# Battery cabinet for three-phase UPS systems

**Who and why**
- Owners of 10 to 40 kVA UPS systems want longer runtime without a battery room.
- A floor-standing steel cabinet beside the UPS holds slide-in battery modules. It ships empty and is filled on site.

**Volume, cost and maker**
- 2,000 cabinets a year.
- Factory cost of the empty cabinet: €700.
- The maker is a sheet-metal enclosure shop. Hardened press tools are paid for only from 10,000 parts a year, and its folding punches cannot reach into deep, narrow sections.

**Size and mass**
- At most 550 mm wide, 960 mm deep and 1,550 mm high, handles included.
- At most 145 kg empty. Two people roll it into place empty.
- Filled, it stands on uneven floors, even if one of its supports bears nothing.

**Batteries**
- At least 23 kWh nominal, from 12 V, 9 Ah lead-acid blocks: 151 x 65 x 94 mm, 100 mm over the terminals, about 2.5 kg.
- A module weighs at most 35 kg, for two people.
- Modules are changed from the front with one ordinary hand tool.
- A module drawn out 250 mm stays there unheld, so that people can change grip.

**Connection to the UPS**
- Plus and minus 240 V nominal about a neutral; 545 V across the ends on float.
- 105 A at the end of a full-load discharge.
- Three 35 mm² cables with M8 lugs and an earth cable with an M6 lug, leaving at the rear.

**Safety and surroundings**
- Indoors, on standby all year. No fan; hydrogen must not collect.
- IP20 to IEC 60529, also with the door open.
- The door locks with a key and opens at least 120 degrees.

# The design

**How the blocks divide**

480 V needs 40 blocks in series. Each such string stores 40 x 12 V x 9 Ah = 4.3 kWh. Five strings give 21.6 kWh, which is too little, so I need six: 240 blocks and 25.9 kWh.

A module of 20 blocks would weigh over 50 kg before its case. Five blocks would double the connectors. Ten blocks make a 25.5 kg pack and, with about 3.5 kg of steel round it, a 29 kg module. Four modules make a string and 24 fill the cabinet.

I stand the blocks on end in a single file, 100 mm wide and 650 mm long. The module is then 107 mm wide, and four lanes at 109 mm pitch take 436 mm. A fifth lane would need 545 mm plus two 22 mm posts, 589 mm in all, against 550 allowed. Laying the blocks flat gives three wider lanes, which would fit, but a string of four would then spread over two rows. With four lanes, each row is one string.

Rows are 175 mm apart, starting 150 mm above the floor. That leaves 200 mm over the sixth row for switchgear and makes the cabinet 1,400 mm high. A seventh row would take it to 1,575 mm, over the limit.

**Letting 29 kg slide out safely**

Telescopic slides are the obvious choice. At about 13 mm a side they add 104 mm across four lanes, and the cabinet grows to about 600 mm. Even at €10 a pair, 24 pairs would take €240 of the €700. So the modules slide on the shelf itself, between guides lanced up out of its sheet. The gap between two guides is 107.5 mm and the tray's lower part is 105 mm wide, which leaves 2.5 mm of play. The outer lanes run between a guide and the screw heads on the shelf's side, with about 2 mm.

A louvre under each tray runs in a slot in the shelf and meets the hat section under the shelf's front after 300 mm. The pack's centre is then still 116 mm behind the shelf's edge, so the module stays put. People take hold of its sides, lift it 3 mm over the stop and draw it out. The tray's rear lip has 5.8 mm of headroom there.

One captive M5 screw through the tray's toe holds the module, and an 8 mm spanner reaches it from the front. A wire bail gives the first pull. A bar hung on two hooks in front of each shelf but the lowest lifts off by hand to let out the row below.

**Carrying 825 kg**

A shell with load-bearing sides would save parts, but I need the left side open to lay the wiring. So the frame is a welded cage of 2 mm steel: two rings, four corner posts, and four uprights that take the shelves. The rear uprights carry slightly more than half the load, about 2.1 kN each. On some 215 mm² of steel at their holes, that is about 10 MPa.

The cabinet rolls on four castors rated at 300 kg, bolted to 4 mm cross bearers. Filled, it stands on four M12 feet rated at 500 kg. If one foot bears nothing, a diagonal pair takes nearly everything. Each of the two can then see about half of the 825 kg, some 415 kg. The castors could not take that, so the cabinet must only be rolled empty.

**Keeping fingers off 545 V**

Each module ends in a touch-safe connector. The leads run left through windows in the hinge post to the space behind the side panel, where the row is spliced in series. Three leads per string rise to a three-pole fuse holder on the deck and go on to three copper bars.

A bar is 20 x 5 mm. At its 9 mm bolt hole 55 mm² remain, so 105 A gives 1.9 A/mm². Six strings share that current at 17.5 A each, which suits 6 mm² leads and 30 A fuses. A 125 A, 750 V three-pole breaker faces the rear. A clear polycarbonate shield covers the bars, and a flat liner insulates the deck beneath them.

Air leaves through 5 mm slots behind every row and near the roof. Foam seals only the door's top and lock edges, so air can enter along the other two.

**A door that pulls itself shut**

The door is a 1.5 mm steel pan, 17 mm deep, stiffened by two bonded hat sections. It hangs on two concealed hinges with lift-out pins. A key frees the handle, which springs out and turns 90 degrees. Its cam runs up a 3.5 mm ramp in the lock post and squeezes the 4.5 mm foam into a 3 mm gap.

**Making it at 2,000 a year**

- Posts are 22 mm wide and 60 mm deep, too narrow for the folding punches. All four share one section, so 8,000 a year are roll-formed.
- Beams, rails and door are laser-cut and folded; shelves, uprights and panels are turret-punched and folded. Holes stay clear of bends, and formed features stay low.
- Module fronts, bulkheads, the shelves' hat sections and hanging bars run from 10,000 to 48,000 a year and earn progressive dies. Trays and lids are blanked on dies and then folded.
- The handle's seat is moulded; its lever and spindle are zinc castings.
- Castors, feet, lock, breaker, fuse holders, connectors and battery packs are bought.

**Order of assembly**

Weld the bottom ring, posts, uprights and top ring, then powder-coat with the threads masked. Fit foot brackets, castors and feet. Screw in the front cover plate, shelves and deck. Fit the switchgear and lay the harness from the open left side. Close the top, rear and sides, and hang the door. Modules are built separately and slid in on site, lowest row first.

**Check against the brief**

- Energy: met, 25.9 kWh against 23.
- Size: met. 500 mm wide and 1,400 mm high, with 550 and 1,550 allowed. Depth is 869 mm from the handle's lock to the rear screw heads, with 960 allowed. The opening door's edge swings 2.7 mm past the side, and a neighbour flush with the door's front must stand about 5 mm off for 120 degrees. Turned open, the handle reaches nearly 60 mm past the lock side, so nothing there may stand proud of the door.
- Empty mass: met by estimate, 825 − 24 x 29 = 129 kg against 145; to be weighed.
- Rolling empty: met on the castors' rating, as even one may carry 300 kg and the whole cabinet weighs 129.
- Uneven floor: to be tested. The feet see about 415 kg against a rating of 500, but brackets and beams are still to be proof-loaded.
- Module: met, 29 kg of the 35 allowed.
- Change from the front with one tool: missed. One spanner frees a module from the front, but the breaker has first to be opened at the rear. Before release it must be made to switch from the front. Facing it forward takes a new layout of the fuses, bars and UPS cables on the deck, which has still to be worked out. The leads cross the fronts, so a whole row is unplugged to change one module.
- Drawn out unheld: met, 300 mm where 250 are asked, with the pack's centre still 116 mm behind the shelf's edge.
- UPS connection: met, with a 125 A, 750 V breaker for 105 A and 545 V, M8 terminals, an M6 earth stud and rear glands. Its full 125 A needs at least five strings, so a part-filled cabinet suits a smaller UPS.
- IP20: to be tested with the finger probe, door open. Strings stay live with the breaker off, and their fuses are reached only with the top cover or a side panel removed. Before release a label must tell people to isolate the UPS, open the breaker and pull every plug first; the model has none yet.
- No fan, no trapped hydrogen: to be tested. The highest slots end 39 mm below the roof; if gas collects above them, the rear top beam must get slots too.
- Door: met, with a key lock and 143 degrees, 120 being the least. There is no stay; I estimate that 20 to 30 N more at the door's edge would bend the hinge leaves, which also needs a test. Before release the door must get a stay that catches it beyond 120 degrees but before the hinges do. It has to pull well away from the hinges, as a stop beside them would load them just as hard. Its anchors, its length and its room behind the shut door have still to be worked out. The model still has the breaker facing the rear and lacks the door stay.
- Cost: not costed. Parts and labour have to be priced against the €700 before release. Plain shelf guides, shared post sections and dies only for high-volume parts serve it.
- Volume: not shown yet. The choice of processes suits 2,000 a year; the maker's capacity is to be confirmed.

design.py (build123d, millimetres) builds the pieces and their assembly, and ends with product, the parts list, where each made piece names the folder of its shop programs. Its other words: bodies: what moves as one, the first standing still; joins: how the copies of a body hold; joints: a tree, each at 0 in the pose drawn; after: joints that move first; holds_by: the pair that keeps a setting, or hand, or load; flexible: thin and springy; stops: copies that meet at the end of a range; springs: their two ends; cables: drawn only; order: each copy with the way it comes from, and how far; show: about six seconds of the product at work; set: formed after fitting; slack: loose by nature, but captive; yearly: how many are made in a year; spec: the ratings, loads, sizes and flows of such a product; aside: pushed off its place meanwhile; tools: tool points with their payload. Part 1 of 3:

FILE: design.py
"""Modular UPS battery cabinet: six strings of four slide-in modules behind a locking door."""
from math import cos, radians, sin, sqrt
from build123d import *

# Cabinet. The frame's front is y = 0; the door stands before it.
HEIGHT, WIDTH, DEPTH, FLOOR_GAP = 1400, 500, 830, 87
T_FRAME, T_SHEET, T_PANEL, T_THIN = 2, 1.5, 1.2, 1
COLLAR_H, SEAM = 1.2, 0.2  # height of a tapped collar; gap at a folded corner
FIT = 0.5  # play on each side of what goes into the welded frame; screws then draw its flanges home
RING_H, POST_W, POST_D, BEAM_LIP = 30, 22, 60, 25
RING_TOP = HEIGHT - T_SHEET
POST_Z = (FLOOR_GAP + RING_H, RING_TOP - RING_H)
POST_X, OPENING = (WIDTH - POST_W) / 2, WIDTH / 2 - POST_W
UPRIGHT_X, UPRIGHT_W, UPRIGHT_D, UPRIGHT_Y, UPRIGHT_HOLES = 220, 80, 24, 103, (-20, 20)
FLOOR_Y, FLOOR_LAP = 18, 15
RAIL_L, TOP_RAIL_W = DEPTH - 2 * POST_D, 48
PANEL_Z, PANEL_RIM, PANEL_EDGE, PANEL_GAP, PANEL_HOLE = (117.5, 1365), 12, 8, 1, 6
PANEL_SCREW_Y, PANEL_SCREW_Z = UPRIGHT_Y + UPRIGHT_HOLES[0], (225, 745, 1265)
DIMPLE_D, DIMPLE_H = 13, 3.8
TOP_W, TOP_L = 450, 760
TOP_SCREWS = [(x, y) for x in (-212, 212) for y in (-315, 0, 315)]  # flush
SINK_D, SINK_H = 7, 1.1  # undercut countersunk M4 head
REAR_W, REAR_Z, REAR_SCREW_Z = 492, (119, 1197), (160, 660, 1160)
VENT, VENT_PITCH, VENT_COUNT = (80, 5), (100, 14), (4, 4)  # one field behind each row

# Feet and castors
BRACKET_W, BRACKET_H, T_BRACKET = 65, 28, 3
BOSS_D, BOSS_LOW = 25, FLOOR_GAP - BRACKET_H  # the foot's boss ends level with the bracket's rim, so that a spanner reaches the lock nut
FOOT_X, FOOT_Y, FOOT_INSET, FOOT_GRIP = 222, 28, 25, 13
BRACKET_BOLTS = [(-22, 0), (0, 22)]
SHIPPING_PITCH, SHIPPING_DROP = 19, 18
PAD_D, PAD_H, FOOT_HEX, FOOT_H, FOOT_PITCH, NUT_Z, NUT_H = 40, 14, 9, 95, 1.75, 24, 10.8
CASTOR_X, CASTOR_Y, CASTOR_H, CASTOR_TRAIL = 173, 130, 111, 25
WHEEL_D, WHEEL_W, CASTOR_PLATE, T_BEARER = 75, 46, (100, 85), 4
CASTOR_BOLTS = [(x, y) for x in (-40, 40) for y in (-30, 30)]
BEARER_W, BEARER_COLLAR = 120, 2

# Shelves
ROWS, ROW_PITCH, FIRST_ROW, LANES, LANE_PITCH = 6, 175, 150, 4, 109
ROW_Z = [FIRST_ROW + k * ROW_PITCH for k in range(ROWS)]
DECK_Z = FIRST_ROW + ROWS * ROW_PITCH
LANE_X = [(j - (LANES - 1) / 2) * LANE_PITCH for j in range(LANES)]
SHELF_X, SHELF_Y, SHELF_SIDE, SHELF_STOP, DECK_Y = UPRIGHT_X - FIT, 37, 33, 20, 27
SCREW_RISE, SHELF_SLOT = 20, (8.5, 5.5, 2.75)  # slots take up the spacing of the uprights
GUIDE_L, GUIDE_H, GUIDE_Y = 40, 9, range(65, 780, 110)
GUIDES = [(x + LANE_PITCH / 2, y) for x in LANE_X[:-1] for y in GUIDE_Y]
HAT_W, HAT_FOOT, HAT_H, HAT_Y = 36, 15, 12, (470, 735)
NOSE_W, NOSE_Y = 48, 76  # the hat under a shelf's front edge
TRACK_W, TRACK_Y, PULL = 25, NOSE_Y + NOSE_W / 2 + HAT_FOOT, 300  # a module's catch runs in a slot, whose end stops it before it can tip
BAR_L, BAR_H, BAR_Y, BAR_HOLES, SILL_Y = 416, 32, 18, (-180, -55, 55, 180), 15
HOOK_W, HOOK_H, HOOK_X, HOOK_SLOT = 30, 12, (-150, 150), (32, 3.5)
SILL_EARTH = (-195, 130)
SILL_LEAN, STRAP_X = 60, -222  # the lug leans to the hinge, and the door's strap rises between post and lane, where no module cuts it
WINDOW, WINDOW_Y, WINDOW_RISE = (26, 55), 42, 128
WINDOW_Z = [z + WINDOW_RISE for z in ROW_Z]
LOOM_X, LOOM_SLOT, TIE_HOLE, TIE_Z = -234.5, (10, 50), 6.4, [z + ROW_PITCH + 45 for z in ROW_Z]
COVER_Y, COVER_Z, COVER_FLANGE, PLATE_SCREW_Z = 20, (1185, 1367), 30, (1235, 1340)
COVER_HOLES = [(x, 1190) for x in (-196, -137, 0, 137)]
BRIDGE, BRIDGES = (23, 3, 4), [(-137, 1199), (137, 1199)]

# Switchgear on the deck
PLATE_Y, BREAKER_X, BREAKER_Z = 798, -105, 1282
BREAKER, POLE_PITCH, TOGGLE_WINDOW, TOGGLE_THROW = (105, 140, 70), 35, (46, 52), 30
BREAKER_SCREWS = [(x, z) for x in (-POLE_PITCH / 2, POLE_PITCH / 2) for z in (-55, 55)]
POLE_X = [BREAKER_X + i * POLE_PITCH for i in (-1, 0, 1)]  # plus, neutral, minus
INSULATOR_H, INSULATOR_Y, BUS_W, T_BUS, BUS_Y = 30, (470, 655), 20, 5, (458, 702)
BUS_TOP = DECK_Z + INSULATOR_H + T_BUS
LUG_Y, BUS_BOLT_Y, UPS_BOLT_Y, UPS_TAB_Z, T_TAB = [500 + 25 * k for k in range(ROWS)], 686, 709, BREAKER_Z + 58, 8
BARRIER_L, BARRIER_Z, T_BARRIER, TERMINAL_SCREWS = 57, 40, 2, [(-POLE_PITCH, -55), (POLE_PITCH, -55)]
SHIELD_W, SHIELD_H, SHIELD_FOOT, SHIELD_Y = 110, 100, 18, (410, 725)  # shut at the rear by the breaker
SHIELD_GAP = 7.5  # under its front wall: leads pass, a finger does not
SHIELD_SCREWS = [(BREAKER_X + x, y) for x in (-66, 66) for y in (425, 690)]
DIN_RAIL, DIN_L, FUSE_Y = (35, 7.5), 360, 275  # top-hat rail of IEC 60715
FUSE, FUSE_PITCH, FUSE_RISE = (52.5, 78, 60), 17.5, 22
FUSE_X, DIN_SCREWS = [(k - (ROWS - 1) / 2) * (FUSE[0] + 0.5) for k in range(ROWS)], [(x, FUSE_Y) for x in (-170, 170)]
GLANDS, GLAND_D = [(x, 1290) for x in range(-2, 200, 48)], 25  # signal, minus, neutral, plus, earth
PLATE_VENT, PLATE_VENTS = (70, 5, 2.5), [(x, z) for x in (12, 90, 168) for z in range(1324, 1360, 11)]  # let hydrogen out under the roof
STUD_H, STUD_L, STUD_Y, STUD_Z, COVER_STUD = 6, 18, 700, (1300, 1335), (150, 620)

# Door. Its pieces have x across, y up and z out of the door's face.
DOOR_H, DOOR_MID, DOOR_D, DOOR_GAP = HEIGHT - FLOOR_GAP, (HEIGHT + FLOOR_GAP) / 2, 17, 3
DOOR_LIP = 10  # short enough to pass the brake's punch
FOAM_W, FOAM_T, FOAM_EDGE = 8, 4.5, 2  # squeezed by a third
STIFF_EDGE, STIFF_D, STIFF_FOOT, HINGE_STIFF_W, LOCK_STIFF_W = DOOR_LIP + 1, 15, 13, 60, 67
STIFF_HOLES, FOOT_HOLES = (128, 158, 501, 531, 554, 896, 919, 949, 1150, 1186), range(140, 1350, 302)
HINGE_NOTCH, LOCK_NOTCH, DOOR_EARTH = (42, -65, 123), (700, 877), (39, 141)
HINGE_Z, HINGE_INSET, KNUCKLE_R, CURL, T_LEAF, DOOR_SWING = (293, 1197), 7, 2.65, 290, 2.5, 143.5
HINGE_SINK = T_SHEET + T_LEAF + KNUCKLE_R
HINGE_X, HINGE_Y = HINGE_INSET - WIDTH / 2, HINGE_SINK - DOOR_D - DOOR_GAP
LEAF_H, LEAF_PLAY, DOOR_LEAF = 30, 1.5, (42, 62)
LEAF_PAD, LEAF_RIVETS = 50, [(10, -17), (10, 17)]
WIRE_D, PIN_L, PIN_TAIL, PIN_BEND, PIN_R = 5, 70, 9, 60, 7

# Swing handle, about its spindle on the door's face
HANDLE_X, HANDLE_Z, SEAT_W, SEAT_Y, SEAT_H, DRAFT = 209, 834, 36, (-129, 31), 8, 1
RIM_W, RIM_Y, BACK_W, BACK_Y = 27, (-122, 13.5), 25, (-124, 26)
LEVER_W, LEVER_END, LEVER_Z, LEVER_WALL, LEVER_LIFT = 21.5, -127, (5, 13), 2.5, 40
PIVOT_Z, PIVOT_D, LOCK_Y, LOCK_D, BEZEL_D, BEZEL_H = 7, 3, -99, 14, 16.4, 1.2
LOCK_FLATS, BOLT_W, BOLT_Z, BOLT_TIP, BOLT_THROW = 12, 6, (-7.7, -10.7), 6.9, 2.8
HEAD_D, HEAD_Z, SHANK_D, BOSS_Z, SQUARE = 20, (-4.5, -1.45), 15, -11, 8
CORD_D, CORD_ROOM = 2, 1.55  # the O-ring under the spindle's head is squeezed by 22%: its drag holds the open handle
FORK_W, FORK_SLOT, FORK_R, PIVOT_HOLE = 11, 5.6, 3.2, 3.3
EAR_X, EAR_LOW = FORK_W / 2 + 1.8, PIVOT_Z - 4
SPRING_Y, SPRING_Z, SPRING_D, SPRING_WIRE, SPRING_FREE = -6.5, -3.5, 4.6, 0.7, 22
SPRING_L = LEVER_Z[1] - LEVER_WALL - SPRING_Z
CUP_Y, CUP_Z, LEDGE_Y, LEDGE_Z = -107, -14.7, LOCK_Y + 4.5, (-7.5, -5)
CLAMP_Z, CLAMP_DRAW, CLAMP_SCREWS = -10.5, 0.4, (-20, -80)  # the screws spring the clamp down by its draw
STOP_ARCS, STOP_R, T_STOP, CAM_TURN = [(a - 20, a + 20) for a in (0, 180)], 9, 3, 90
CAM_Z, T_CAM, CAM_W, CAM_CRANK, CAM_REACH, CAM_GRIP, CAM_DRAW = BOSS_Z - T_STOP, 3, 18, 11, 29, 12, 3.5
SPINDLE_END = CAM_Z - T_CAM + 0.5  # short of the cam's face, so that the screw clamps the cam

# Battery module, about the middle of its front's lower edge
MODULE_Y, MODULE_W, MODULE_L = 68, 107, 732
TRAY_W, TRAY_H, LID_Z, LID_SIDE = MODULE_W - 2 * T_THIN, 100, 153.5, 62
BLOCK, BLOCKS, PACK_Y = (100, 65, 151), 10, 60  # 12 V 9 Ah blocks on end, terminals included
PAD = (56, 100, 30)  # squeezed by 30%, it takes up the blocks' scatter and swelling
LID_SCREW_Y, FRONT_FLANGE, LID_LAP = 10, 17, 10
TAIL_Y, TAIL_IN, TAIL_X, TAIL_TAB = 716, 7, 43, 30  # the tail tapers, and leads the module into its lane
CATCH = (20, 12, 3)  # a louvre under the floor; the module is lifted by its height to pass the stop
CATCH_Y = TRACK_Y + PULL - MODULE_Y
PERF_D, PERF_PITCH, PERF_Z, PERF_COUNT = 4.6, (5.4, 6.2), 106, (17, 7)
TAB_Z, TAB_LEAN, TAB_L, TAB_W, TAB_TIP, SOCKET_WINDOW = 37, 15, 26, 43, 32, (46, 100)
SOCKET_SCREWS = [(0, 7), (0, 21)]  # clear of the tab's bend
PLUG_W, PLUG_T, SOCKET_L, PLUG_L, NOSE_L, LEAD_X, LEAD_D = 44, 15, 62, 24, 18, 14, 5.5
BAIL_Y, BAIL_Z, BAIL_X, BAIL_R, BAIL_LOW, EYE_R, EYE_WRAP, EAR_D = -15, 80, 48.8, 8, 2.9, 5.9, 270, 16
TOE_W, TOE_SCREW_Y, TOE_HOLE, RETAINER_H = 68, -9, 8, 4.5
TOE_Y = BAIL_Y - EYE_R + sqrt((WIRE_D / 2) ** 2 - (BAIL_LOW - T_THIN) ** 2)  # the hanging bail rests on the toe
TAB = Plane((0, 0, TAB_Z), (1, 0, 0), (0, -cos(radians(TAB_LEAN)), -sin(radians(TAB_LEAN))))

XY, XZ, YZ, O = Plane.XY, Plane.XZ, Plane.YZ, [(0, 0)]
CLEAR = {3: 3.4, 4: 4.5, 5: 5.5, 6: 6.6, 8: 9}  # clearance holes for metric screws
RIVET_HOLE, STANDOFF_HOLE, CLINCH_HOLE, WASHER_T, LUG_T = 4.1, 7.1, 8.7, 1, 1.7


# Features. A span runs along the axis that stands square to the sketch plane.
def push(sketch, plane, span, mode=Mode.ADD, taper=0):
    sign = -1 if plane == XZ else 1
    face = (plane.offset(sign * span[0]) * sketch).faces()
    way = plane.z_dir * sign * (1 if span[1] > span[0] else -1)
    extrude(face, abs(span[1] - span[0]), way, taper=taper, mode=mode)


def boss(plane, span, points, size, mode=Mode.ADD, taper=0):
    """Circles of a diameter, or rectangles (w, h) or (w, h, corner radius), extruded."""
    with BuildSketch() as s:
        with Locations(*points):
            if not isinstance(size, tuple):
                Circle(size / 2)
            elif len(size) == 2:
                Rectangle(*size)
            elif 2 * size[2] == min(size[:2]):
                SlotOverall(max(size[:2]), min(size[:2]), rotation=90 * (size[1] > size[0]))
            else:
                RectangleRounded(*size)
    push(s.sketch, plane, span, mode, taper)


def cut(plane, span, points, size, taper=0):
    boss(plane, span, points, size, Mode.SUBTRACT, taper)


def block(x, y, z, mode=Mode.ADD):
    with Locations(tuple(sum(span) / 2 for span in (x, y, z))):
        Box(*(abs(b - a) for a, b in (x, y, z)), mode=mode)


def hexagon(span, flats, mode=Mode.ADD):
    with BuildSketch() as s:
        RegularPolygon(flats / 2, 6, major_radius=False)
    push(s.sketch, XY, span, mode)


def turned(*profile, mode=Mode.ADD, arc=(0, 360)):
    with BuildSketch(XZ.rotated((0, 0, arc[0]))) as s:
        Polygon(*profile, align=None)
    revolve(s.sketch, Axis.Z, arc[1] - arc[0], mode=mode)


def bent(plane, span, line, t):
    """Folded sheet that lies to the left of a line, with an inside radius of one thickness."""
    p = [Vector(*q) for q in line]
    left = [Vector(a.Y - b.Y, b.X - a.X).normalized() for a, b in zip(p, p[1:])]
    other = [q + (a + b) * (t / (1 + a.dot(b))) for q, a, b in zip(p, left[:1] + left, left + left[-1:])]
    with BuildSketch() as s:
        Polygon(*p, *other[::-1], align=None)
        for near, far, a, b in zip(p[1:], other[1:], left, left[1:]):
            for corner, r in zip((near, far) if a.cross(b).Z > 0 else (far, near), (2 * t, t)):
                fillet(s.vertices().sort_by_distance(corner)[0], r)
    push(s.sketch, plane, span)


def both(a):
    return (-a, a)


def hat(span, y, top, height, t, feet):
    """A top-hat section along x, whose sides stand at y and whose feet lie under z = top."""
    (a, b), low = y, top - height
    bent(YZ, span, [(feet[0], top - t), (a, top - t), (a, low), (b, low), (b, top - t), (feet[1], top - t)], t)


def double_d(span, at, d, flats, mode=Mode.ADD, taper=0):
    with BuildSketch() as s:
        with Locations(at):
            Circle(d / 2)
            Rectangle(d + 1, flats, mode=Mode.INTERSECT)
    push(s.sketch, XY, span, mode, taper)


def collars(plane, sheet, points, d, h=COLLAR_H):
    """Tapped collars, drawn from the first face of the sheet out beyond its second."""
    t = sheet[1] - sheet[0]
    span = (sheet[0], sheet[1] + h * t / abs(t))
    boss(plane, span, points, d + abs(t))
    cut(plane, span, points, d)


def countersinks(points):
    with Locations(*points):
        CounterSinkHole(SINK_D / 2 - SINK_H, SINK_D / 2, T_SHEET, 90)


def pan(w, h, depth, t, lip=0):
    """A face on z = 0 with four rims folded down, their corners closed, and return lips on the two sides."""
    x, y, e = w / 2, h / 2, 2 * t
    rim = lambda a: [(a, -e - t), (a, 0), (-a, 0), (-a, -e - t)]
    bent(XZ, both(y - e), rim(x), t)
    bent(YZ, both(x - e), rim(y), t)
    for s in (-1, 1):
        side = [(s * (x - lip), -depth)] * bool(lip) + [(s * x, -depth), (s * x, -e)]
        bent(XZ, both(y - t - SEAM), side[::s], t)
        block(both(x), (s * y, s * (y - t)), (-e, -depth))


# Welded frame
COVER_TAPS = [(COVER_Y + COVER_FLANGE / 2, z) for z in PLATE_SCREW_Z]
PLATE_TAPS = [(DEPTH - PLATE_Y - COVER_FLANGE / 2, z) for z in PLATE_SCREW_Z]


def post_section():
    bent(XY, POST_Z, [(-POST_W / 2, POST_D), (-POST_W / 2, 0), (POST_W / 2, 0), (POST_W / 2, POST_D)], T_FRAME)


def make_hinge_post():
    inner = (0, POST_W)
    with BuildPart() as p:
        post_section()
        cut(YZ, inner, [(WINDOW_Y, z) for z in WINDOW_Z], WINDOW)
        cut(YZ, inner, COVER_TAPS, 5)
        cut(YZ, inner, [(y, z + dz) for z in HINGE_Z for y, dz in LEAF_RIVETS], RIVET_HOLE)
    return p.part


def make_lock_post():
    with BuildPart() as p:
        post_section()
        cut(YZ, (0, -POST_W), COVER_TAPS, 5)
        with BuildSketch(YZ):  # the cam's slot, whose ramp draws the door in
            with Locations((CAM_GRIP, HANDLE_Z)):
                Polygon((0, -12), (0, 0), (-CAM_DRAW, 21), (-CAM_DRAW, 30), (6, 30), (6, -12), align=None)
        extrude(amount=-POST_W, mode=Mode.SUBTRACT)
    return p.part


def make_rear_post(hand):
    with BuildPart() as p:
        post_section()
        cut(YZ, (0, hand * POST_W), PLATE_TAPS, 5)
        cut(XZ, (0, T_FRAME), [(0, z) for z in REAR_SCREW_Z], 4)
    return p.part


def make_top_beam():
    x, t, e = WIDTH / 2, T_FRAME, 2 * T_FRAME
    with BuildPart() as p:
        bent(YZ, both(x - e), [(0, RING_H / 2), (0, 0), (POST_D, 0)], t)
        bent(YZ, both(x - t - SEAM), [(BEAM_LIP, RING_H), (0, RING_H), (0, e)], t)
        bent(XZ, (e, POST_D), [(-x, RING_H), (-x, 0), (x, 0), (x, RING_H)], t)
        for s in (-1, 1):  # the end tabs close the channel
            block((s * x, s * (x - t)), (0, POST_D), (e, RING_H))
    return p.part


BEAM_BOLTS = [(s * (FOOT_X + x), FOOT_Y + y) for s in (-1, 1) for x, y in BRACKET_BOLTS]


def make_bottom_beam():
    with BuildPart() as p:
        add(make_top_beam())
        cut(XY, (0, T_FRAME), [(x, FOOT_Y) for x in both(FOOT_X)], 14)
        cut(XY, (0, T_FRAME), BEAM_BOLTS, CLINCH_HOLE)
    return p.part


def make_bottom_rail(top=WIDTH / 2 - UPRIGHT_X):
    with BuildPart() as p:
        bent(XZ, both(RAIL_L / 2), [(UPRIGHT_X - WIDTH / 2, 0), (0, 0), (0, RING_H), (-top, RING_H)], T_FRAME)
    return p.part


RAIL_SCREWS = [(x - WIDTH / 2, y) for x, y in TOP_SCREWS if x > 0]


def make_top_rail():
    with BuildPart() as p:
        add(make_bottom_rail(TOP_RAIL_W))
        cut(XY, (RING_H, RING_H - T_FRAME), RAIL_SCREWS, 4)
    return p.part


UPRIGHT_TAPS = [(y, z + SCREW_RISE) for y in UPRIGHT_HOLES for z in ROW_Z + [DECK_Z]]


def make_upright():
    y = UPRIGHT_W / 2
    with BuildPart() as p:
        bent(XY, POST_Z, [(UPRIGHT_D, y), (0, y), (0, -y), (UPRIGHT_D, -y)], T_FRAME)
        collars(YZ, (0, T_FRAME), UPRIGHT_TAPS, 5)
        cut(YZ, (0, T_FRAME), [(y, z) for y in UPRIGHT_HOLES for z in PANEL_SCREW_Z], STANDOFF_HOLE)
    return p.part


def make_harness_upright():  # each row's leads pass through both flanges to the room behind the side panel
    x = -LOOM_X - UPRIGHT_X
    with BuildPart() as p:
        add(make_upright())
        cut(XZ, both(UPRIGHT_W), [(x, z) for z in WINDOW_Z], LOOM_SLOT)
        cut(XZ, (0, -UPRIGHT_W), [(x, z) for z in TIE_Z], TIE_HOLE)
    return p.part


BEARER_BOLTS = [(cx + x, y) for cx in both(CASTOR_X) for x, y in CASTOR_BOLTS]


def make_bearer():
    y, low = BEARER_W / 2, FLOOR_GAP + T_FRAME + 2 * FIT - CASTOR_H
    with BuildPart() as p:
        bent(YZ, both(WIDTH / 2 - 2 * T_FRAME), [(y, low), (y, T_BEARER), (-y, T_BEARER), (-y, low)], T_BEARER)
        collars(XY, (0, T_BEARER), BEARER_BOLTS, 8, BEARER_COLLAR)
    return p.part


def make_floor_plate():
    y = DEPTH / 2
    with BuildPart() as p:
        block(both(SHELF_X), both(y - FLOOR_Y), (0, T_THIN))
        block(both(UPRIGHT_X + FLOOR_LAP), both(y - UPRIGHT_Y - UPRIGHT_W / 2 - 8), (0, T_THIN))
        cut(XY, (0, T_THIN), [(x, middle + dy) for middle in both(y - CASTOR_Y) for x, dy in BEARER_BOLTS], 11)
    return p.part


def make_foot_bracket(hand):
    """About its own middle; the three holes for a shipping bracket face outward."""
    c = BRACKET_W / 2 - FOOT_INSET
    with BuildPart() as p:
        pan(BRACKET_W, BRACKET_W, BRACKET_H, T_BRACKET)
        cut(XY, (0, -T_BRACKET), [(hand * c, -c)], 13)
        cut(XY, (0, -T_BRACKET), [(hand * (c + x), y - c) for x, y in BRACKET_BOLTS], CLEAR[6])
        cut(YZ, (0, hand * BRACKET_W), [(i * SHIPPING_PITCH, -SHIPPING_DROP) for i in (-1, 0, 1)], 5)
    return p.part


# Shelves and inner plates
SHELF_SCREW_Y = [y + dy for y in (UPRIGHT_Y, DEPTH - UPRIGHT_Y) for dy in UPRIGHT_HOLES]
TOE_SCREWS = [(x, MODULE_Y + TOE_SCREW_Y) for x in LANE_X]
SHELF_IN = SHELF_X - 2 * T_SHEET


def shelf_section(span):
    bent(XZ, span, [(-SHELF_X, SHELF_SIDE), (-SHELF_X, -T_SHEET), (SHELF_X, -T_SHEET), (SHELF_X, SHELF_SIDE)], T_SHEET)
    cut(YZ, both(SHELF_X), [(y, SCREW_RISE) for y in SHELF_SCREW_Y], SHELF_SLOT)

def make_shelf():
    t, back, track = T_SHEET, MODULE_Y + MODULE_L, PULL + CATCH[1] + 5
    with BuildPart() as p:
        shelf_section((SHELF_Y, back - t))
        bent(YZ, both(SHELF_IN), [(back - SHELF_STOP, -t), (back + t, -t), (back + t, SHELF_STOP)], t)  # rear stop
        cut(XY, (0, -t), [(x + GUIDE_H / 2, y) for x, y in GUIDES], (GUIDE_H, GUIDE_L))
        boss(XY, (-t / 2, GUIDE_H - t / 2), GUIDES, (t, GUIDE_L))  # lanced lane guides
        collars(XY, (0, -t), TOE_SCREWS, 5)
        cut(XY, (0, -t), [(x, TRACK_Y + track / 2) for x in LANE_X], (TRACK_W, track))
    return p.part


def make_shelf_stiffener():
    with BuildPart() as p:
        hat(both(SHELF_IN), both(HAT_W / 2), 0, HAT_H, T_SHEET, both(HAT_W / 2 + HAT_FOOT))
    return p.part


def make_shelf_nose():  # it carries the shelf's front edge; its foot stands out as a ledge for the bar
    with BuildPart() as p:
        hat(both(SHELF_IN), (NOSE_Y - NOSE_W / 2, NOSE_Y + NOSE_W / 2), 0, HAT_H, T_FRAME, (BAR_Y + 2 * T_SHEET, TRACK_Y))
        cut(XY, (0, -T_FRAME), [(x, SHELF_Y - HOOK_SLOT[1] / 2) for x in HOOK_X], HOOK_SLOT)
    return p.part


def front_angle(length, y, back):
    bent(YZ, both(length / 2), [(back, 0), (y, 0), (y, -BAR_H)], T_SHEET)


def make_retainer_bar():  # it hangs on the ledge by two hooks, flush with the shelf, and is lifted off by hand to let the row below out
    back = SHELF_Y - SEAM
    with BuildPart() as p:
        front_angle(BAR_L, BAR_Y, back - 4 * T_SHEET)
        for x in HOOK_X:
            bent(YZ, (x - HOOK_W / 2, x + HOOK_W / 2), [(back, -HOOK_H), (back, 0), (back - 6 * T_SHEET, 0)], T_SHEET)
        cut(XZ, (BAR_Y, BAR_Y + T_SHEET), [(x, -17) for x in BAR_HOLES], 5)
    return p.part


def make_sill():
    with BuildPart() as p:
        front_angle(2 * OPENING - 2, SILL_Y, SHELF_Y - SEAM)
        cut(XZ, (SILL_Y, SILL_Y + T_SHEET), [(SILL_EARTH[0], SILL_EARTH[1] - FIRST_ROW)], CLINCH_HOLE)
    return p.part


INSULATORS = [(x, y) for x in POLE_X for y in INSULATOR_Y]


def make_deck():
    t, front, back = T_SHEET, DECK_Y, PLATE_Y - 2
    with BuildPart() as p:
        shelf_section((front + 2 * t, back - 2 * t))
        bent(YZ, both(SHELF_IN), [(back, -PANEL_RIM), (back, 0), (front, 0), (front, -PANEL_RIM)], t)
        collars(XY, (0, -t), INSULATORS, 6)
        collars(XY, (0, -t), SHIELD_SCREWS + DIN_SCREWS, 4)
    return p.part


def make_cover_plate():
    t, x, (l, w, h) = T_PANEL, OPENING - FIT, BRIDGE
    low = PLATE_SCREW_Z[0] - COVER_FLANGE / 2  # the flanges end above the upper hinge
    with BuildPart() as p:
        bent(XY, (low, COVER_Z[1]), [(-x, COVER_FLANGE), (-x, 0), (x, 0), (x, COVER_FLANGE)], t)
        block(both(x - 3 * t), (0, t), COVER_Z)
        cut(YZ, both(x), [(COVER_FLANGE / 2, z) for z in PLATE_SCREW_Z], CLEAR[6])
        cut(XZ, (0, t), COVER_HOLES, 4)
        cut(XZ, (0, t), BRIDGES, (l, w))
        for bx, z in BRIDGES:  # bridges for cable ties
            with BuildSketch(XY.offset(z)):
                hump = [(bx - l / 2, 0), (bx - l / 2 + h, h), (bx + l / 2 - h, h), (bx + l / 2, 0)]
                Polygon(*hump, *[(a, b + t) for a, b in hump[::-1]], align=None)
            extrude(amount=w / 2, both=True)
    return p.part


def make_breaker_plate():  # set back, so that toggle and glands stay inside the outline
    t, x, low = T_SHEET, OPENING - FIT, REAR_Z[1] + 1
    with BuildPart() as p:
        bent(XY, (low + 2 * t, COVER_Z[1]), [(-x, COVER_FLANGE), (-x, -t), (x, -t), (x, COVER_FLANGE)], t)
        bent(YZ, both(x - 2 * t), [(-t, COVER_Z[1]), (-t, low), (COVER_FLANGE, low)], t)
        cut(YZ, both(x), [(COVER_FLANGE / 2, z) for z in PLATE_SCREW_Z], CLEAR[6])
        cut(XZ, (0, -t), [(BREAKER_X, BREAKER_Z)], TOGGLE_WINDOW)
        cut(XZ, (0, -t), [(BREAKER_X + x, BREAKER_Z + z) for x, z in BREAKER_SCREWS], CLEAR[4])
        cut(XZ, (0, -t), GLANDS, GLAND_D + SEAM)
        cut(XZ, (0, -t), PLATE_VENTS, PLATE_VENT)
    return p.part


BUS_TAPS = [(0, y) for y in LUG_Y]


def make_busbar():
    with BuildPart() as p:
        boss(XY, (0, -T_BUS), [(0, sum(BUS_Y) / 2)], (BUS_W, BUS_Y[1] - BUS_Y[0], 2))
        cut(XY, (0, -T_BUS), BUS_TAPS, 5)
        cut(XY, (0, -T_BUS), [(0, y) for y in INSULATOR_Y], CLEAR[6])
        cut(XY, (0, -T_BUS), [(0, BUS_BOLT_Y)], CLEAR[8])
    return p.part


def make_shield():
    a, b, t, (front, back) = SHIELD_W / 2, SHIELD_W / 2 + SHIELD_FOOT, T_SHEET, SHIELD_Y
    with BuildPart() as p:
        bent(XZ, (front + 2 * t, back), [(b, t), (a, t), (a, SHIELD_H), (-a, SHIELD_H), (-a, t), (-b, t)], t)
        bent(YZ, both(a - 2 * t), [(back, SHIELD_H), (front, SHIELD_H), (front, SHIELD_GAP)], t)
        cut(XY, (0, t), [(x - BREAKER_X, y) for x, y in SHIELD_SCREWS], CLEAR[4])
    return p.part


def make_deck_liner():  # insulates the deck from the bars and from the breaker's arc gas
    with BuildPart() as p:
        boss(XY, (0, T_SHEET), *oblong((SHIELD_Y[0], PLATE_Y - 4), SHIELD_W + 2 * SHIELD_FOOT))
        cut(XY, (0, T_SHEET), [(x - BREAKER_X, y) for x, y in INSULATORS], 24)
        cut(XY, (0, T_SHEET), [(x - BREAKER_X, y) for x, y in SHIELD_SCREWS], CLEAR[4])
    return p.part


# Outer panels
DIMPLES = [(y, z) for y in both(DEPTH / 2 - PANEL_SCREW_Y) for z in PANEL_SCREW_Z]


def make_side_panel():
    t, x, (low, high), r = T_PANEL, RAIL_L / 2 - PANEL_GAP, PANEL_Z, DIMPLE_D / 2
    with BuildPart() as p:
        bent(YZ, both(x - 2 * t), [(high, -PANEL_RIM), (high, 0), (low, 0), (low, -PANEL_RIM)], t)
        flanges = [(y + dy, HEIGHT / 2) for y in both(DEPTH / 2 - UPRIGHT_Y) for dy in both((UPRIGHT_W - T_FRAME) / 2)]
        cut(XY, (UPRIGHT_X + UPRIGHT_D + FIT - WIDTH / 2, -PANEL_RIM), flanges, (2 * T_FRAME, HEIGHT))  # the rims pass the uprights
        bent(XZ, (low + 2 * t, high - 2 * t), [(x, -PANEL_EDGE), (x, 0), (-x, 0), (-x, -PANEL_EDGE)], t)  # short of the harness
        for drop, mode in ((t, Mode.ADD), (0, Mode.SUBTRACT)):  # screw dimples
            with Locations(*[(x, y, -drop - DIMPLE_H / 2) for x, y in DIMPLES]):
                Cone(r, r + DIMPLE_H, DIMPLE_H, mode=mode)
        cut(XY, (0, -PANEL_RIM), DIMPLES, PANEL_HOLE)
    return p.part


def make_top_cover():
    with BuildPart() as p:
        boss(XY, (0, -T_SHEET), O, (TOP_W, TOP_L))
        countersinks(TOP_SCREWS)
    return p.part


def make_rear_panel():
    t, (low, high) = T_PANEL, REAR_Z
    with BuildPart() as p:
        block(both(REAR_W / 2), (low + 3 * t, high - 3 * t), (0, -t))
        bent(YZ, both(OPENING - 2), [(high, -PANEL_RIM), (high, 0), (low, 0), (low, -PANEL_RIM)], t)
        with BuildSketch():
            with Locations(*[(0, z + WINDOW_RISE) for z in ROW_Z]):
                with GridLocations(*VENT_PITCH, *VENT_COUNT):
                    SlotOverall(*VENT)
        extrude(amount=-t, mode=Mode.SUBTRACT)
        cut(XY, (0, -t), [(x, z) for x in both(POST_X) for z in REAR_SCREW_Z], CLEAR[5])
    return p.part


# Door and hinges
def make_door():
    with BuildPart() as p:
        pan(WIDTH, DOOR_H, DOOR_D, T_SHEET, DOOR_LIP)
        cut(XY, (0, -T_SHEET), [(HANDLE_X, HANDLE_Z - DOOR_MID + sum(BACK_Y) / 2)], (BACK_W + 0.6, BACK_Y[1] - BACK_Y[0] + 0.6))
        cut(XY, (2 * T_SHEET - DOOR_D, -DOOR_D), [(-WIDTH / 2, z - DOOR_MID) for z in HINGE_Z], (3 * DOOR_LIP, LEAF_H + 4))
    return p.part


def make_door_lip():  # welded into the top and bottom rims, as the brake cannot close four lips
    y = DOOR_H / 2
    with BuildPart() as p:
        bent(YZ, both(WIDTH / 2 - DOOR_LIP - SEAM), [(y - DOOR_LIP, -DOOR_D), (y - T_SHEET, -DOOR_D), (y - T_SHEET, -3 * T_SHEET)], T_THIN)
    return p.part


def stiffener(hand, width):
    """A hat along the door's edge x = 0, glued on by its foot."""
    t, skin = T_THIN, -T_SHEET
    line = [(STIFF_EDGE, skin), (STIFF_EDGE, -STIFF_D), (width, -STIFF_D), (width, skin - t), (width + STIFF_FOOT, skin - t)]
    bent(XZ, (FLOOR_GAP + STIFF_EDGE, HEIGHT - STIFF_EDGE), [(hand * x, z) for x, z in line][::hand], t)
    cut(XY, (0, -STIFF_D), [(hand * (width - 7), z) for z in STIFF_HOLES], 3.5)
    cut(XY, (0, -STIFF_D), [(hand * (width + 7), z) for z in FOOT_HOLES], 3.5)


def make_hinge_stiffener():
    with BuildPart() as p:
        stiffener(1, HINGE_STIFF_W)
        for z in HINGE_Z:
            block((0, HINGE_NOTCH[0]), (z + HINGE_NOTCH[1], z + HINGE_NOTCH[2]), (0, -STIFF_D), Mode.SUBTRACT)
        cut(XY, (0, -STIFF_D), [DOOR_EARTH], CLEAR[6])
    return p.part


def make_lock_stiffener():
    with BuildPart() as p:
        stiffener(-1, LOCK_STIFF_W)
        block((0, -LOCK_STIFF_W / 2), LOCK_NOTCH, (0, -STIFF_D), Mode.SUBTRACT)
        block((0, -LOCK_STIFF_W), LOCK_NOTCH, (2 * T_THIN - STIFF_D, -STIFF_D), Mode.SUBTRACT)
    return p.part


def knuckle(t, height):
    r = KNUCKLE_R
    turned((r, -height / 2), (r + t, -height / 2), (r + t, height / 2), (r, height / 2), arc=(270 - CURL, 270))


def make_door_leaf():
    """The door hangs on the upper knuckle; the play under the frame leaf takes up the spacing of the two hinges."""
    with BuildPart() as p:
        knuckle(T_LEAF, DOOR_LEAF[1])
        block((0, DOOR_LEAF[0]), (-KNUCKLE_R, -KNUCKLE_R - T_LEAF), both(DOOR_LEAF[1] / 2))
        block((-10, DOOR_LEAF[0] - 11), both(10), (-LEAF_H / 2 - LEAF_PLAY, LEAF_H / 2 + SEAM), Mode.SUBTRACT)
    return p.part


def make_frame_leaf():
    t, x, end = T_FRAME, -OPENING - HINGE_X, COVER_Y - 2 - HINGE_Y
    with BuildPart() as p:
        knuckle(t, LEAF_H)
        bent(XY, both(LEAF_H / 2), [(0, -KNUCKLE_R - t), (x + t, -KNUCKLE_R - t), (x + t, end)], t)
        block((x, x + t), (2 * t, end), both(LEAF_PAD / 2))
        cut(YZ, (x, x + t), [(y - HINGE_Y, z) for y, z in LEAF_RIVETS], RIVET_HOLE)
    return p.part


def make_hinge_pin():
    with BuildPart() as p:
        with BuildLine(XZ):
            Line((0, -PIN_L), (0, 0))
            arc = JernArc((0, 0), (0, 1), PIN_R, -PIN_BEND)
            PolarLine(arc @ 1, PIN_TAIL, 90 - PIN_BEND)
        with BuildSketch(XY.offset(-PIN_L)):
            Circle(WIRE_D / 2)
        sweep()
    return p.part


# Swing handle
def slot(y0, y1, w):
    return [(0, (y0 + y1) / 2)], (w, y1 - y0, w / 2)


def oblong(y, w):
    return [(0, sum(y) / 2)], (w, y[1] - y[0])


def cup(w, top, span, mode=Mode.ADD):
    with BuildSketch() as s:
        with Locations((0, CUP_Y)):
            Circle(w / 2)
            Rectangle(w, top - CUP_Y, align=(Align.CENTER, Align.MIN))
    push(s.sketch, XY, span, mode, DRAFT)


CUP_W, CUP_TOP, POCKET_Z, SEAT_WALL = LOCK_D + 3.6, LOCK_Y + 8.8, LEVER_Z[0] - 0.3, 2.2


def seat_window():
    """Room for the lock's bolt behind the ledge, formed by a side core."""
    with BuildPart() as p:
        boss(YZ, (-2 * CUP_W, CUP_W / 2 - 0.5), [(CUP_TOP - 3, LEDGE_Z[0] - 2.3)], (6.4, 5.4), taper=0.6)
    return p.part


def make_handle_seat():
    under = POCKET_Z - SEAT_WALL
    with BuildPart() as p:
        for z, y, w in ((0, SEAT_Y, SEAT_W), (1.5, (SEAT_Y[0] + 0.1, SEAT_Y[1] - 0.1), SEAT_W - 0.2), (SEAT_H, RIM_Y, RIM_W)):
            with BuildSketch(XY.offset(z)):
                with Locations((0, sum(y) / 2)):
                    Rectangle(w, y[1] - y[0])
        loft(ruled=True)
        cut(XY, (0, under), *oblong((SEAT_Y[0] + 2.5, BACK_Y[1] - 1), SEAT_W - 4), taper=20)
        boss(XY, (under, -6), *oblong(BACK_Y, BACK_W), taper=DRAFT)  # rib that locates it in the door
        cut(XY, (-6, under), *oblong((BACK_Y[0] + 1.8, BACK_Y[1] - 1.8), BACK_W - 3.6), taper=DRAFT)
        boss(XY, (under, 0), O, 28, taper=DRAFT)
        boss(XY, (0, BOSS_Z), O, BACK_W - 0.8, taper=DRAFT)
        boss(XY, (under, CLAMP_Z + CLAMP_DRAW), [(0, y) for y in CLAMP_SCREWS], 9, taper=DRAFT)
        cup(CUP_W + 2 * SEAT_WALL + 0.6, CUP_TOP + SEAT_WALL, (under, CUP_Z))
        for arc in STOP_ARCS:
            turned((STOP_R + 0.3, BOSS_Z), (11.8, BOSS_Z), (11.75, BOSS_Z - T_STOP + SEAM), (STOP_R + 0.35, BOSS_Z - T_STOP + SEAM), arc=arc)
        cut(XY, (SEAT_H, POCKET_Z), *slot(LEVER_END - 0.5, LEVER_W / 2, LEVER_W + 0.8), taper=DRAFT)
        turned((0, SEAT_H), (12.2, SEAT_H), (12.1, 2), (10.35, 2), (10.2, HEAD_Z[0] - CORD_ROOM), (SHANK_D / 2 + 0.2, HEAD_Z[0] - CORD_ROOM),
               (SHANK_D / 2 + 0.1, BOSS_Z), (0, BOSS_Z), mode=Mode.SUBTRACT)
        cup(CUP_W, CUP_TOP, (POCKET_Z, LEDGE_Z[1]), Mode.SUBTRACT)
        cup(CUP_W - 0.34, LEDGE_Y, (LEDGE_Z[1], CUP_Z + SEAT_WALL), Mode.SUBTRACT)
        add(seat_window(), mode=Mode.SUBTRACT)
        cut(XY, (CLAMP_Z, under), [(0, y) for y in CLAMP_SCREWS], 3.6, taper=0.5)
    return p.part


def make_lever(drilled=True):
    (low, top), r, wall = LEVER_Z, LEVER_W / 2, LEVER_WALL
    tip = Plane((0, LOCK_Y - 13, top), z_dir=(0, -1, 3))
    with BuildPart() as p:
        boss(XY, LEVER_Z, *slot(LEVER_END, r, LEVER_W), taper=DRAFT)
        fillet(p.edges().group_by(Axis.Z)[-1], 2)
        split(bisect_by=tip, keep=Keep.BOTTOM)
        with BuildPart(mode=Mode.SUBTRACT):
            boss(XY, (low, top - wall), *slot(LEVER_END + wall, r - wall, LEVER_W - 2 * wall), taper=DRAFT)
            split(bisect_by=tip.offset(-wall), keep=Keep.BOTTOM)
        boss(XY, (top - 1, low), [(0, LOCK_Y)], LOCK_D + 5.6, taper=DRAFT)
        boss(XY, (top - 1, EAR_LOW), [(x, 0) for x in both(EAR_X)], (3.3, 8.3), taper=DRAFT)  # ears round the cross pin
        boss(XY, (top - wall, top - 5), [(0, SPRING_Y)], 3, taper=3)  # peg for the spring
        double_d((top, low), (0, LOCK_Y), LOCK_D + 0.5, LOCK_FLATS + 0.5, Mode.SUBTRACT, DRAFT)  # the flats keep the barrel from turning
        cut(XY, (top, top - BEZEL_H), [(0, LOCK_Y)], BEZEL_D + 0.3, taper=2 * DRAFT)
        if drilled:
            cut(YZ, both(r), [(0, PIVOT_Z)], PIVOT_HOLE)
    return p.part


def make_spindle(drilled=True):
    (low, top), end = HEAD_Z, SPINDLE_END
    with BuildPart() as p:
        boss(XY, (top, low), O, HEAD_D, taper=DRAFT)
        boss(XY, (low, BOSS_Z), O, SHANK_D, taper=DRAFT)
        boss(XY, (BOSS_Z, end), O, (SQUARE, SQUARE, 0.8), taper=DRAFT)
        boss(XY, (top, PIVOT_Z + FORK_R), [(x, 0) for x in both((FORK_W + FORK_SLOT) / 4)], ((FORK_W - FORK_SLOT) / 2, HEAD_D), taper=DRAFT)
        with BuildSketch(YZ) as side:  # the fork's cheeks are buttressed away from the lever's nose
            Polygon((-8, top), (FORK_R + 0.3, top), (FORK_R, PIVOT_Z + FORK_R), (1.2 - FORK_R, PIVOT_Z + FORK_R), align=None)
            fillet(side.vertices().group_by(Axis.Y)[-1], FORK_R - 0.4)
            with Locations((0, top)):
                Rectangle(2 * HEAD_D, HEAD_D, align=(Align.CENTER, Align.MAX))
        extrude(amount=HEAD_D, both=True, mode=Mode.INTERSECT)
        cut(XY, (top, SPRING_Z), [(0, SPRING_Y)], SPRING_D + 0.5, taper=3)
        cut(XY, (end, top), O, 3.9, taper=DRAFT)  # cored for the tap
        if drilled:
            cut(XY, (top, end), O, 5)
            cut(YZ, both(FORK_W), [(0, PIVOT_Z)], PIVOT_D)
    return p.part


def make_lever_spring():
    with BuildPart() as p:
        boss(XY, (0, SPRING_L), O, SPRING_D)
        cut(XY, (0, SPRING_L), O, SPRING_D - 2 * SPRING_WIRE)
    return p.part


def make_stop_washer():
    with BuildPart() as p:
        boss(XY, (0, -T_STOP), O, 24)
        for start, end in STOP_ARCS:
            turned((STOP_R, 0), (13, 0), (13, -T_STOP), (STOP_R, -T_STOP), mode=Mode.SUBTRACT, arc=(start - CAM_TURN, end))
        cut(XY, (0, -T_STOP), O, (SQUARE + SEAM, SQUARE + SEAM))
    return p.part

def make_cam():
    tip = -DOOR_D - DOOR_GAP - CAM_GRIP - CAM_Z
    with BuildPart() as p:
        bent(XZ, both(CAM_W / 2), [(CAM_REACH, tip), (CAM_CRANK + T_CAM, tip), (CAM_CRANK + T_CAM, 0), (-CAM_W / 2, 0)], T_CAM)
        ends = p.edges().filter_by(Axis.Z).group_by(Axis.X)
        fillet(ends[0] + ends[-1], 3)
        cut(XY, (0, -T_CAM), O, (SQUARE + SEAM, SQUARE + SEAM))
    return p.part


def make_handle_clamp():
    t, x = T_PANEL, BACK_W / 2 + 2.5
    with BuildPart() as p:
        bent(XZ, (CLAMP_SCREWS[1] - 7, CLAMP_SCREWS[0] + 7), [(-x, -T_SHEET), (-x, CLAMP_Z - t), (x, CLAMP_Z - t), (x, -T_SHEET)], t)
        cut(XY, (CLAMP_Z, CLAMP_Z - t), [(0, y) for y in CLAMP_SCREWS], CLEAR[4])
        cut(XY, (CLAMP_Z, CLAMP_Z - t), [(0, sum(CLAMP_SCREWS) / 2)], 9)
    return p.part


# Battery module
def tail(x, span, tab=None):
    """The ends of both sides, turned in; a tab goes on along the rear wall."""
    end = MODULE_L - T_THIN - SEAM / 2
    line = [(x, TAIL_Y - 10), (x, TAIL_Y), (x - TAIL_IN, end)] + [(tab, end)] * bool(tab)
    for s in (-1, 1):
        bent(XY, span, [(s * a, b) for a, b in line][::s], T_THIN)


def tail_face(x, span, end):
    """Floor or roof between the turned-in ends."""
    with BuildSketch() as s:
        Polygon((x, TAIL_Y - 2), (TAIL_X, end), (-TAIL_X, end), (-x, TAIL_Y - 2), align=None)
    push(s.sketch, XY, span)


def catch(z):
    l, w, h = CATCH
    with BuildPart() as p:
        with BuildSketch(YZ):
            Polygon((CATCH_Y, z), (CATCH_Y, z - h), (CATCH_Y + w, z), align=None)
        extrude(amount=l / 2, both=True)
        with BuildSketch(XZ):
            Polygon((-l / 2, z), (0, z - l / 2), (l / 2, z), align=None)
        extrude(amount=-MODULE_L, mode=Mode.INTERSECT)
    return p.part


def make_tray():
    t, x, top = T_THIN, TRAY_W / 2, LID_Z + 2 * T_THIN + SEAM
    with BuildPart() as p:
        bent(XZ, (0, TAIL_Y - 2), [(-x, TRAY_H), (-x, 0), (x, 0), (x, TRAY_H)], t)
        tail(x, (3 * t, TRAY_H), TAIL_TAB)  # the rear wall is spot-welded to the tabs
        tail_face(x - 2 * t, (0, t), MODULE_L - 4 * t)
        bent(YZ, both(TAIL_X), [(TAIL_Y, 0), (MODULE_L, 0), (MODULE_L, top), (MODULE_L - LID_LAP, top)], t)  # its lip holds the lid down
        block(both(TOE_W / 2), (TOE_Y, 0), (0, t))
        for s in (-1, 1):  # ears for the bail
            boss(YZ, (s * x, s * (x - t)), [(0, BAIL_Z)], (EAR_D - 2 * BAIL_Y, EAR_D, EAR_D / 2))
        cut(YZ, both(x), [(BAIL_Y, BAIL_Z)], 4.1)
        cut(XY, (0, t), [(0, TOE_SCREW_Y)], TOE_HOLE)
        add(catch(0))
        add(catch(t), mode=Mode.SUBTRACT)
    return p.part


def make_bulkhead():  # it keeps the blocks off the front plate
    x, front = TRAY_W / 2 - T_THIN, PACK_Y - FRONT_FLANGE
    with BuildPart() as p:
        bent(XY, (2 * T_THIN, TRAY_H), [(x, front), (x, PACK_Y), (-x, PACK_Y), (-x, front)], T_THIN)
    return p.part


def make_front_plate():
    t, x, (columns, rows), (dx, dz) = T_THIN, TRAY_W / 2 - T_THIN, PERF_COUNT, PERF_PITCH
    knee = TAB.from_local_coords((0, 2))
    with BuildPart() as p:
        bent(XY, (2 * t, LID_Z - 2 * t), [(-x, FRONT_FLANGE), (-x, 0), (x, 0), (x, FRONT_FLANGE)], t)
        bent(YZ, both(x - 2 * t), [(FRONT_FLANGE, LID_Z), (0, LID_Z), (0, TAB_Z)], t)
        block(both(SOCKET_WINDOW[0] / 2), (0, t), (TAB_Z - 2, SOCKET_WINDOW[1]), Mode.SUBTRACT)
        bent(YZ, both(TAB_W / 2), [(knee.Y, knee.Z), (0, TAB_Z), (0, TAB_Z - 4)], t)
        with BuildSketch(TAB) as tab:  # the leaning tab that carries the socket
            Polygon((-TAB_W / 2, 2), (TAB_W / 2, 2), (TAB_TIP / 2, TAB_L), (-TAB_TIP / 2, TAB_L), align=None)
            fillet(tab.vertices().group_by(Axis.Y)[-1], 3)
            with Locations(*SOCKET_SCREWS):
                Circle(CLEAR[3] / 2, mode=Mode.SUBTRACT)
        extrude(amount=-t)
        vents = [((i - columns // 2) * dx, PERF_Z + (j + i % 2 / 2) * dz) for i in range(columns) for j in range(rows - i % 2)]
        cut(XZ, (0, t), vents, PERF_D)
        collars(XY, (LID_Z, LID_Z - t), [(0, LID_SCREW_Y)], 4, 1.1)
    return p.part


def make_tray_lid():
    t, x = T_THIN, MODULE_W / 2
    with BuildPart() as p:
        bent(XZ, (0, TAIL_Y - 2), [(x, t - LID_SIDE), (x, t), (-x, t), (-x, t - LID_SIDE)], t)
        tail(x, (TRAY_H + t - LID_Z, -2 * t))
        tail_face(x - 2 * t, (0, t), MODULE_L - 3 * t)
        cut(XY, (0, t), [(0, LID_SCREW_Y)], CLEAR[4])
    return p.part


def make_bail():
    """About its pivots."""
    low = BAIL_LOW - BAIL_Z
    with BuildPart() as p:
        with BuildLine():
            FilletPolyline(*[(x, -EYE_R, z) for x, z in ((-BAIL_X, 0), (-BAIL_X, low), (BAIL_X, low), (BAIL_X, 0))], radius=BAIL_R)
        with BuildSketch():
            with Locations((-BAIL_X, -EYE_R)):
                Circle(WIRE_D / 2)
        sweep()
        with BuildSketch():
            with Locations(*[(x, -EYE_R) for x in both(BAIL_X)]):
                Circle(WIRE_D / 2)
        revolve(axis=Axis((0, 0, 0), (-1, 0, 0)), revolution_arc=EYE_WRAP)
    return p.part


# Bought parts
def make_screw(d, length, head, high, washer=0):
    """Round head with a cross recess, on a captive lock washer if it has one."""
    top = washer + high
    with BuildPart() as p:
        turned((0, washer - length), (d / 2, washer - length), (d / 2, 0), (head / 2, 0), (head / 2, top - high / 2), (0.3 * head, top), (0, top))
        if washer:
            boss(XY, (0, washer), O, head)
        for size in ((d, 0.22 * d), (0.22 * d, d)):
            cut(XY, (top - high / 2, top), O, size)
    return p.part


def make_flush_screw():
    with BuildPart() as p:
        turned((0, -8), (2, -8), (2, -SINK_H), (SINK_D / 2 - SINK_H, -SINK_H), (SINK_D / 2, 0), (0, 0))
        for size in ((3.6, 0.8), (0.8, 3.6)):
            cut(XY, (0, -1), O, size)
    return p.part


def make_bolt(d, length, flats, high, washer=0):
    with BuildPart() as p:
        boss(XY, (washer, washer - length), O, d)
        hexagon((washer, washer + high), flats)
        if washer:
            boss(XY, (0, washer), O, 2 * d)
    return p.part


def make_cap_screw():
    with BuildPart() as p:
        turned((0, -12), (4, -12), (4, 0), (6.5, 0), (6.5, 8), (0, 8))
        hexagon((8, 3.6), 6, Mode.SUBTRACT)
    return p.part


def make_nut(d, flats, high):
    with BuildPart() as p:
        hexagon((0, high), flats)
        cut(XY, (0, high), O, d)
    return p.part


def make_lock_nut():
    with BuildPart() as p:
        add(make_nut(6, 10, 5.2))
        turned((3, 5.2), (4.7, 5.2), (4, 7), (3, 7))  # collar round the nylon ring
    return p.part


def make_sleeve(bore, d, length):
    with BuildPart() as p:
        boss(XY, (0, length), O, d)
        cut(XY, (0, length), O, bore)
    return p.part


def make_clinch_nut():
    with BuildPart() as p:
        turned((3, -0.9), (CLINCH_HOLE / 2, -0.9), (CLINCH_HOLE / 2, 0), (5.5, 0), (5.5, 4), (3, 4))
    return p.part


def make_rivet(grip):
    with BuildPart() as p:
        turned((0, 1.7), (2.4, 1.5), (4.2, 0.6), (4.2, 0), (2, 0), (2, -grip), (2.9, -grip), (2.9, -grip - 2), (2, -grip - 5.6), (0, -grip - 5.6))
    return p.part


def make_grommet(w, h):
    with BuildPart() as p:
        boss(YZ, (0, -T_FRAME), O, (w, h))
        for span in ((0, 1), (-T_FRAME, -T_FRAME - 1)):
            boss(YZ, span, O, (w + 4, h + 4, 2))
        cut(YZ, both(2 * T_FRAME), O, (w - 2, h - 2, 2))
    return p.part


def make_cable_tie():
    """About the mouth of its hole; drawn closed round the risers."""
    with BuildPart() as p:
        boss(XY, both(2.4), [(0, 31)], (24.4, 57.4, 5))
        cut(XY, both(2.4), [(0, 31)], (22, 55, 3.8))
        boss(XZ, (0, 3), O, 10)
        boss(XZ, (0, -T_FRAME), O, TIE_HOLE - SEAM)
        boss(XZ, (-T_FRAME, -7), O, TIE_HOLE + 1, taper=20)
    return p.part


def make_screw_retainer():
    """Its bore lets the screw float by 1 each way."""
    with BuildPart() as p:
        turned((3.5, 0), (TOE_HOLE / 2, 0), (TOE_HOLE / 2, T_THIN), (5.5, T_THIN), (5.5, RETAINER_H), (3.5, RETAINER_H))
    return p.part


def make_bail_rivet():
    with BuildPart() as p:
        turned((0, -0.9), (2.6, -0.9), (3.2, 0), (2, 0), (2, T_THIN), (3, T_THIN), (3, 6.8), (5, 6.8), (5, 8), (0, 8))
    return p.part


def make_foot():
    with BuildPart() as p:
        boss(XY, (0, PAD_H), O, PAD_D)
        fillet(p.edges().filter_by(GeomType.CIRCLE), 1.5)
        hexagon((PAD_H, PAD_H + FOOT_HEX), 18)
        boss(XY, (PAD_H, FOOT_H), O, 12)
    return p.part


AXLE = (-CASTOR_TRAIL, WHEEL_D / 2 - CASTOR_H)


def make_castor_plate():
    with BuildPart() as p:
        boss(XY, (0, -3), O, (*CASTOR_PLATE, 6))
        cut(XY, (0, -3), CASTOR_BOLTS, CLEAR[8])
        turned((0, -3), (26, -3), (26, -13), (6, -13), (6, -16.2), (10, -16.2), (10, -19), (0, -19))  # race and king pin
    return p.part


def make_castor_fork():
    x = WHEEL_W / 2 + 7
    with BuildPart() as p:
        bent(XZ, (-40, 25), [(x, AXLE[1] - 11), (x, -13), (-x, -13), (-x, AXLE[1] - 11)], 3)
        with BuildSketch(YZ):
            Polygon((-25, -13), (-25, -25), (AXLE[0] - 12, AXLE[1]), (AXLE[0] - 6, AXLE[1] - 11), (AXLE[0] + 8, AXLE[1] - 11), (25, -25), (25, -13), align=None)
        extrude(amount=x, both=True, mode=Mode.INTERSECT)
        cut(XY, (-13, -16), O, 12.2)
        boss(YZ, both(x), [AXLE], 10)
        for s in (-1, 1):  # axle bolt and nut
            with BuildSketch(YZ.offset(s * x)):
                with Locations(AXLE):
                    RegularPolygon(8, 6, major_radius=False)
            extrude(amount=s * 6)
    return p.part


def make_castor_wheel():
    with BuildPart() as p:
        boss(YZ, both(WHEEL_W / 2), [AXLE], WHEEL_D)
        fillet(p.edges().filter_by(GeomType.CIRCLE), 4)
        for s in (-1, 1):
            cut(YZ, (s * WHEEL_W / 2, s * 12), [AXLE], 54)
        boss(YZ, both(WHEEL_W / 2 + 3.8), [AXLE], 22)
        cut(YZ, both(WHEEL_W), [AXLE], 10.2)
    return p.part
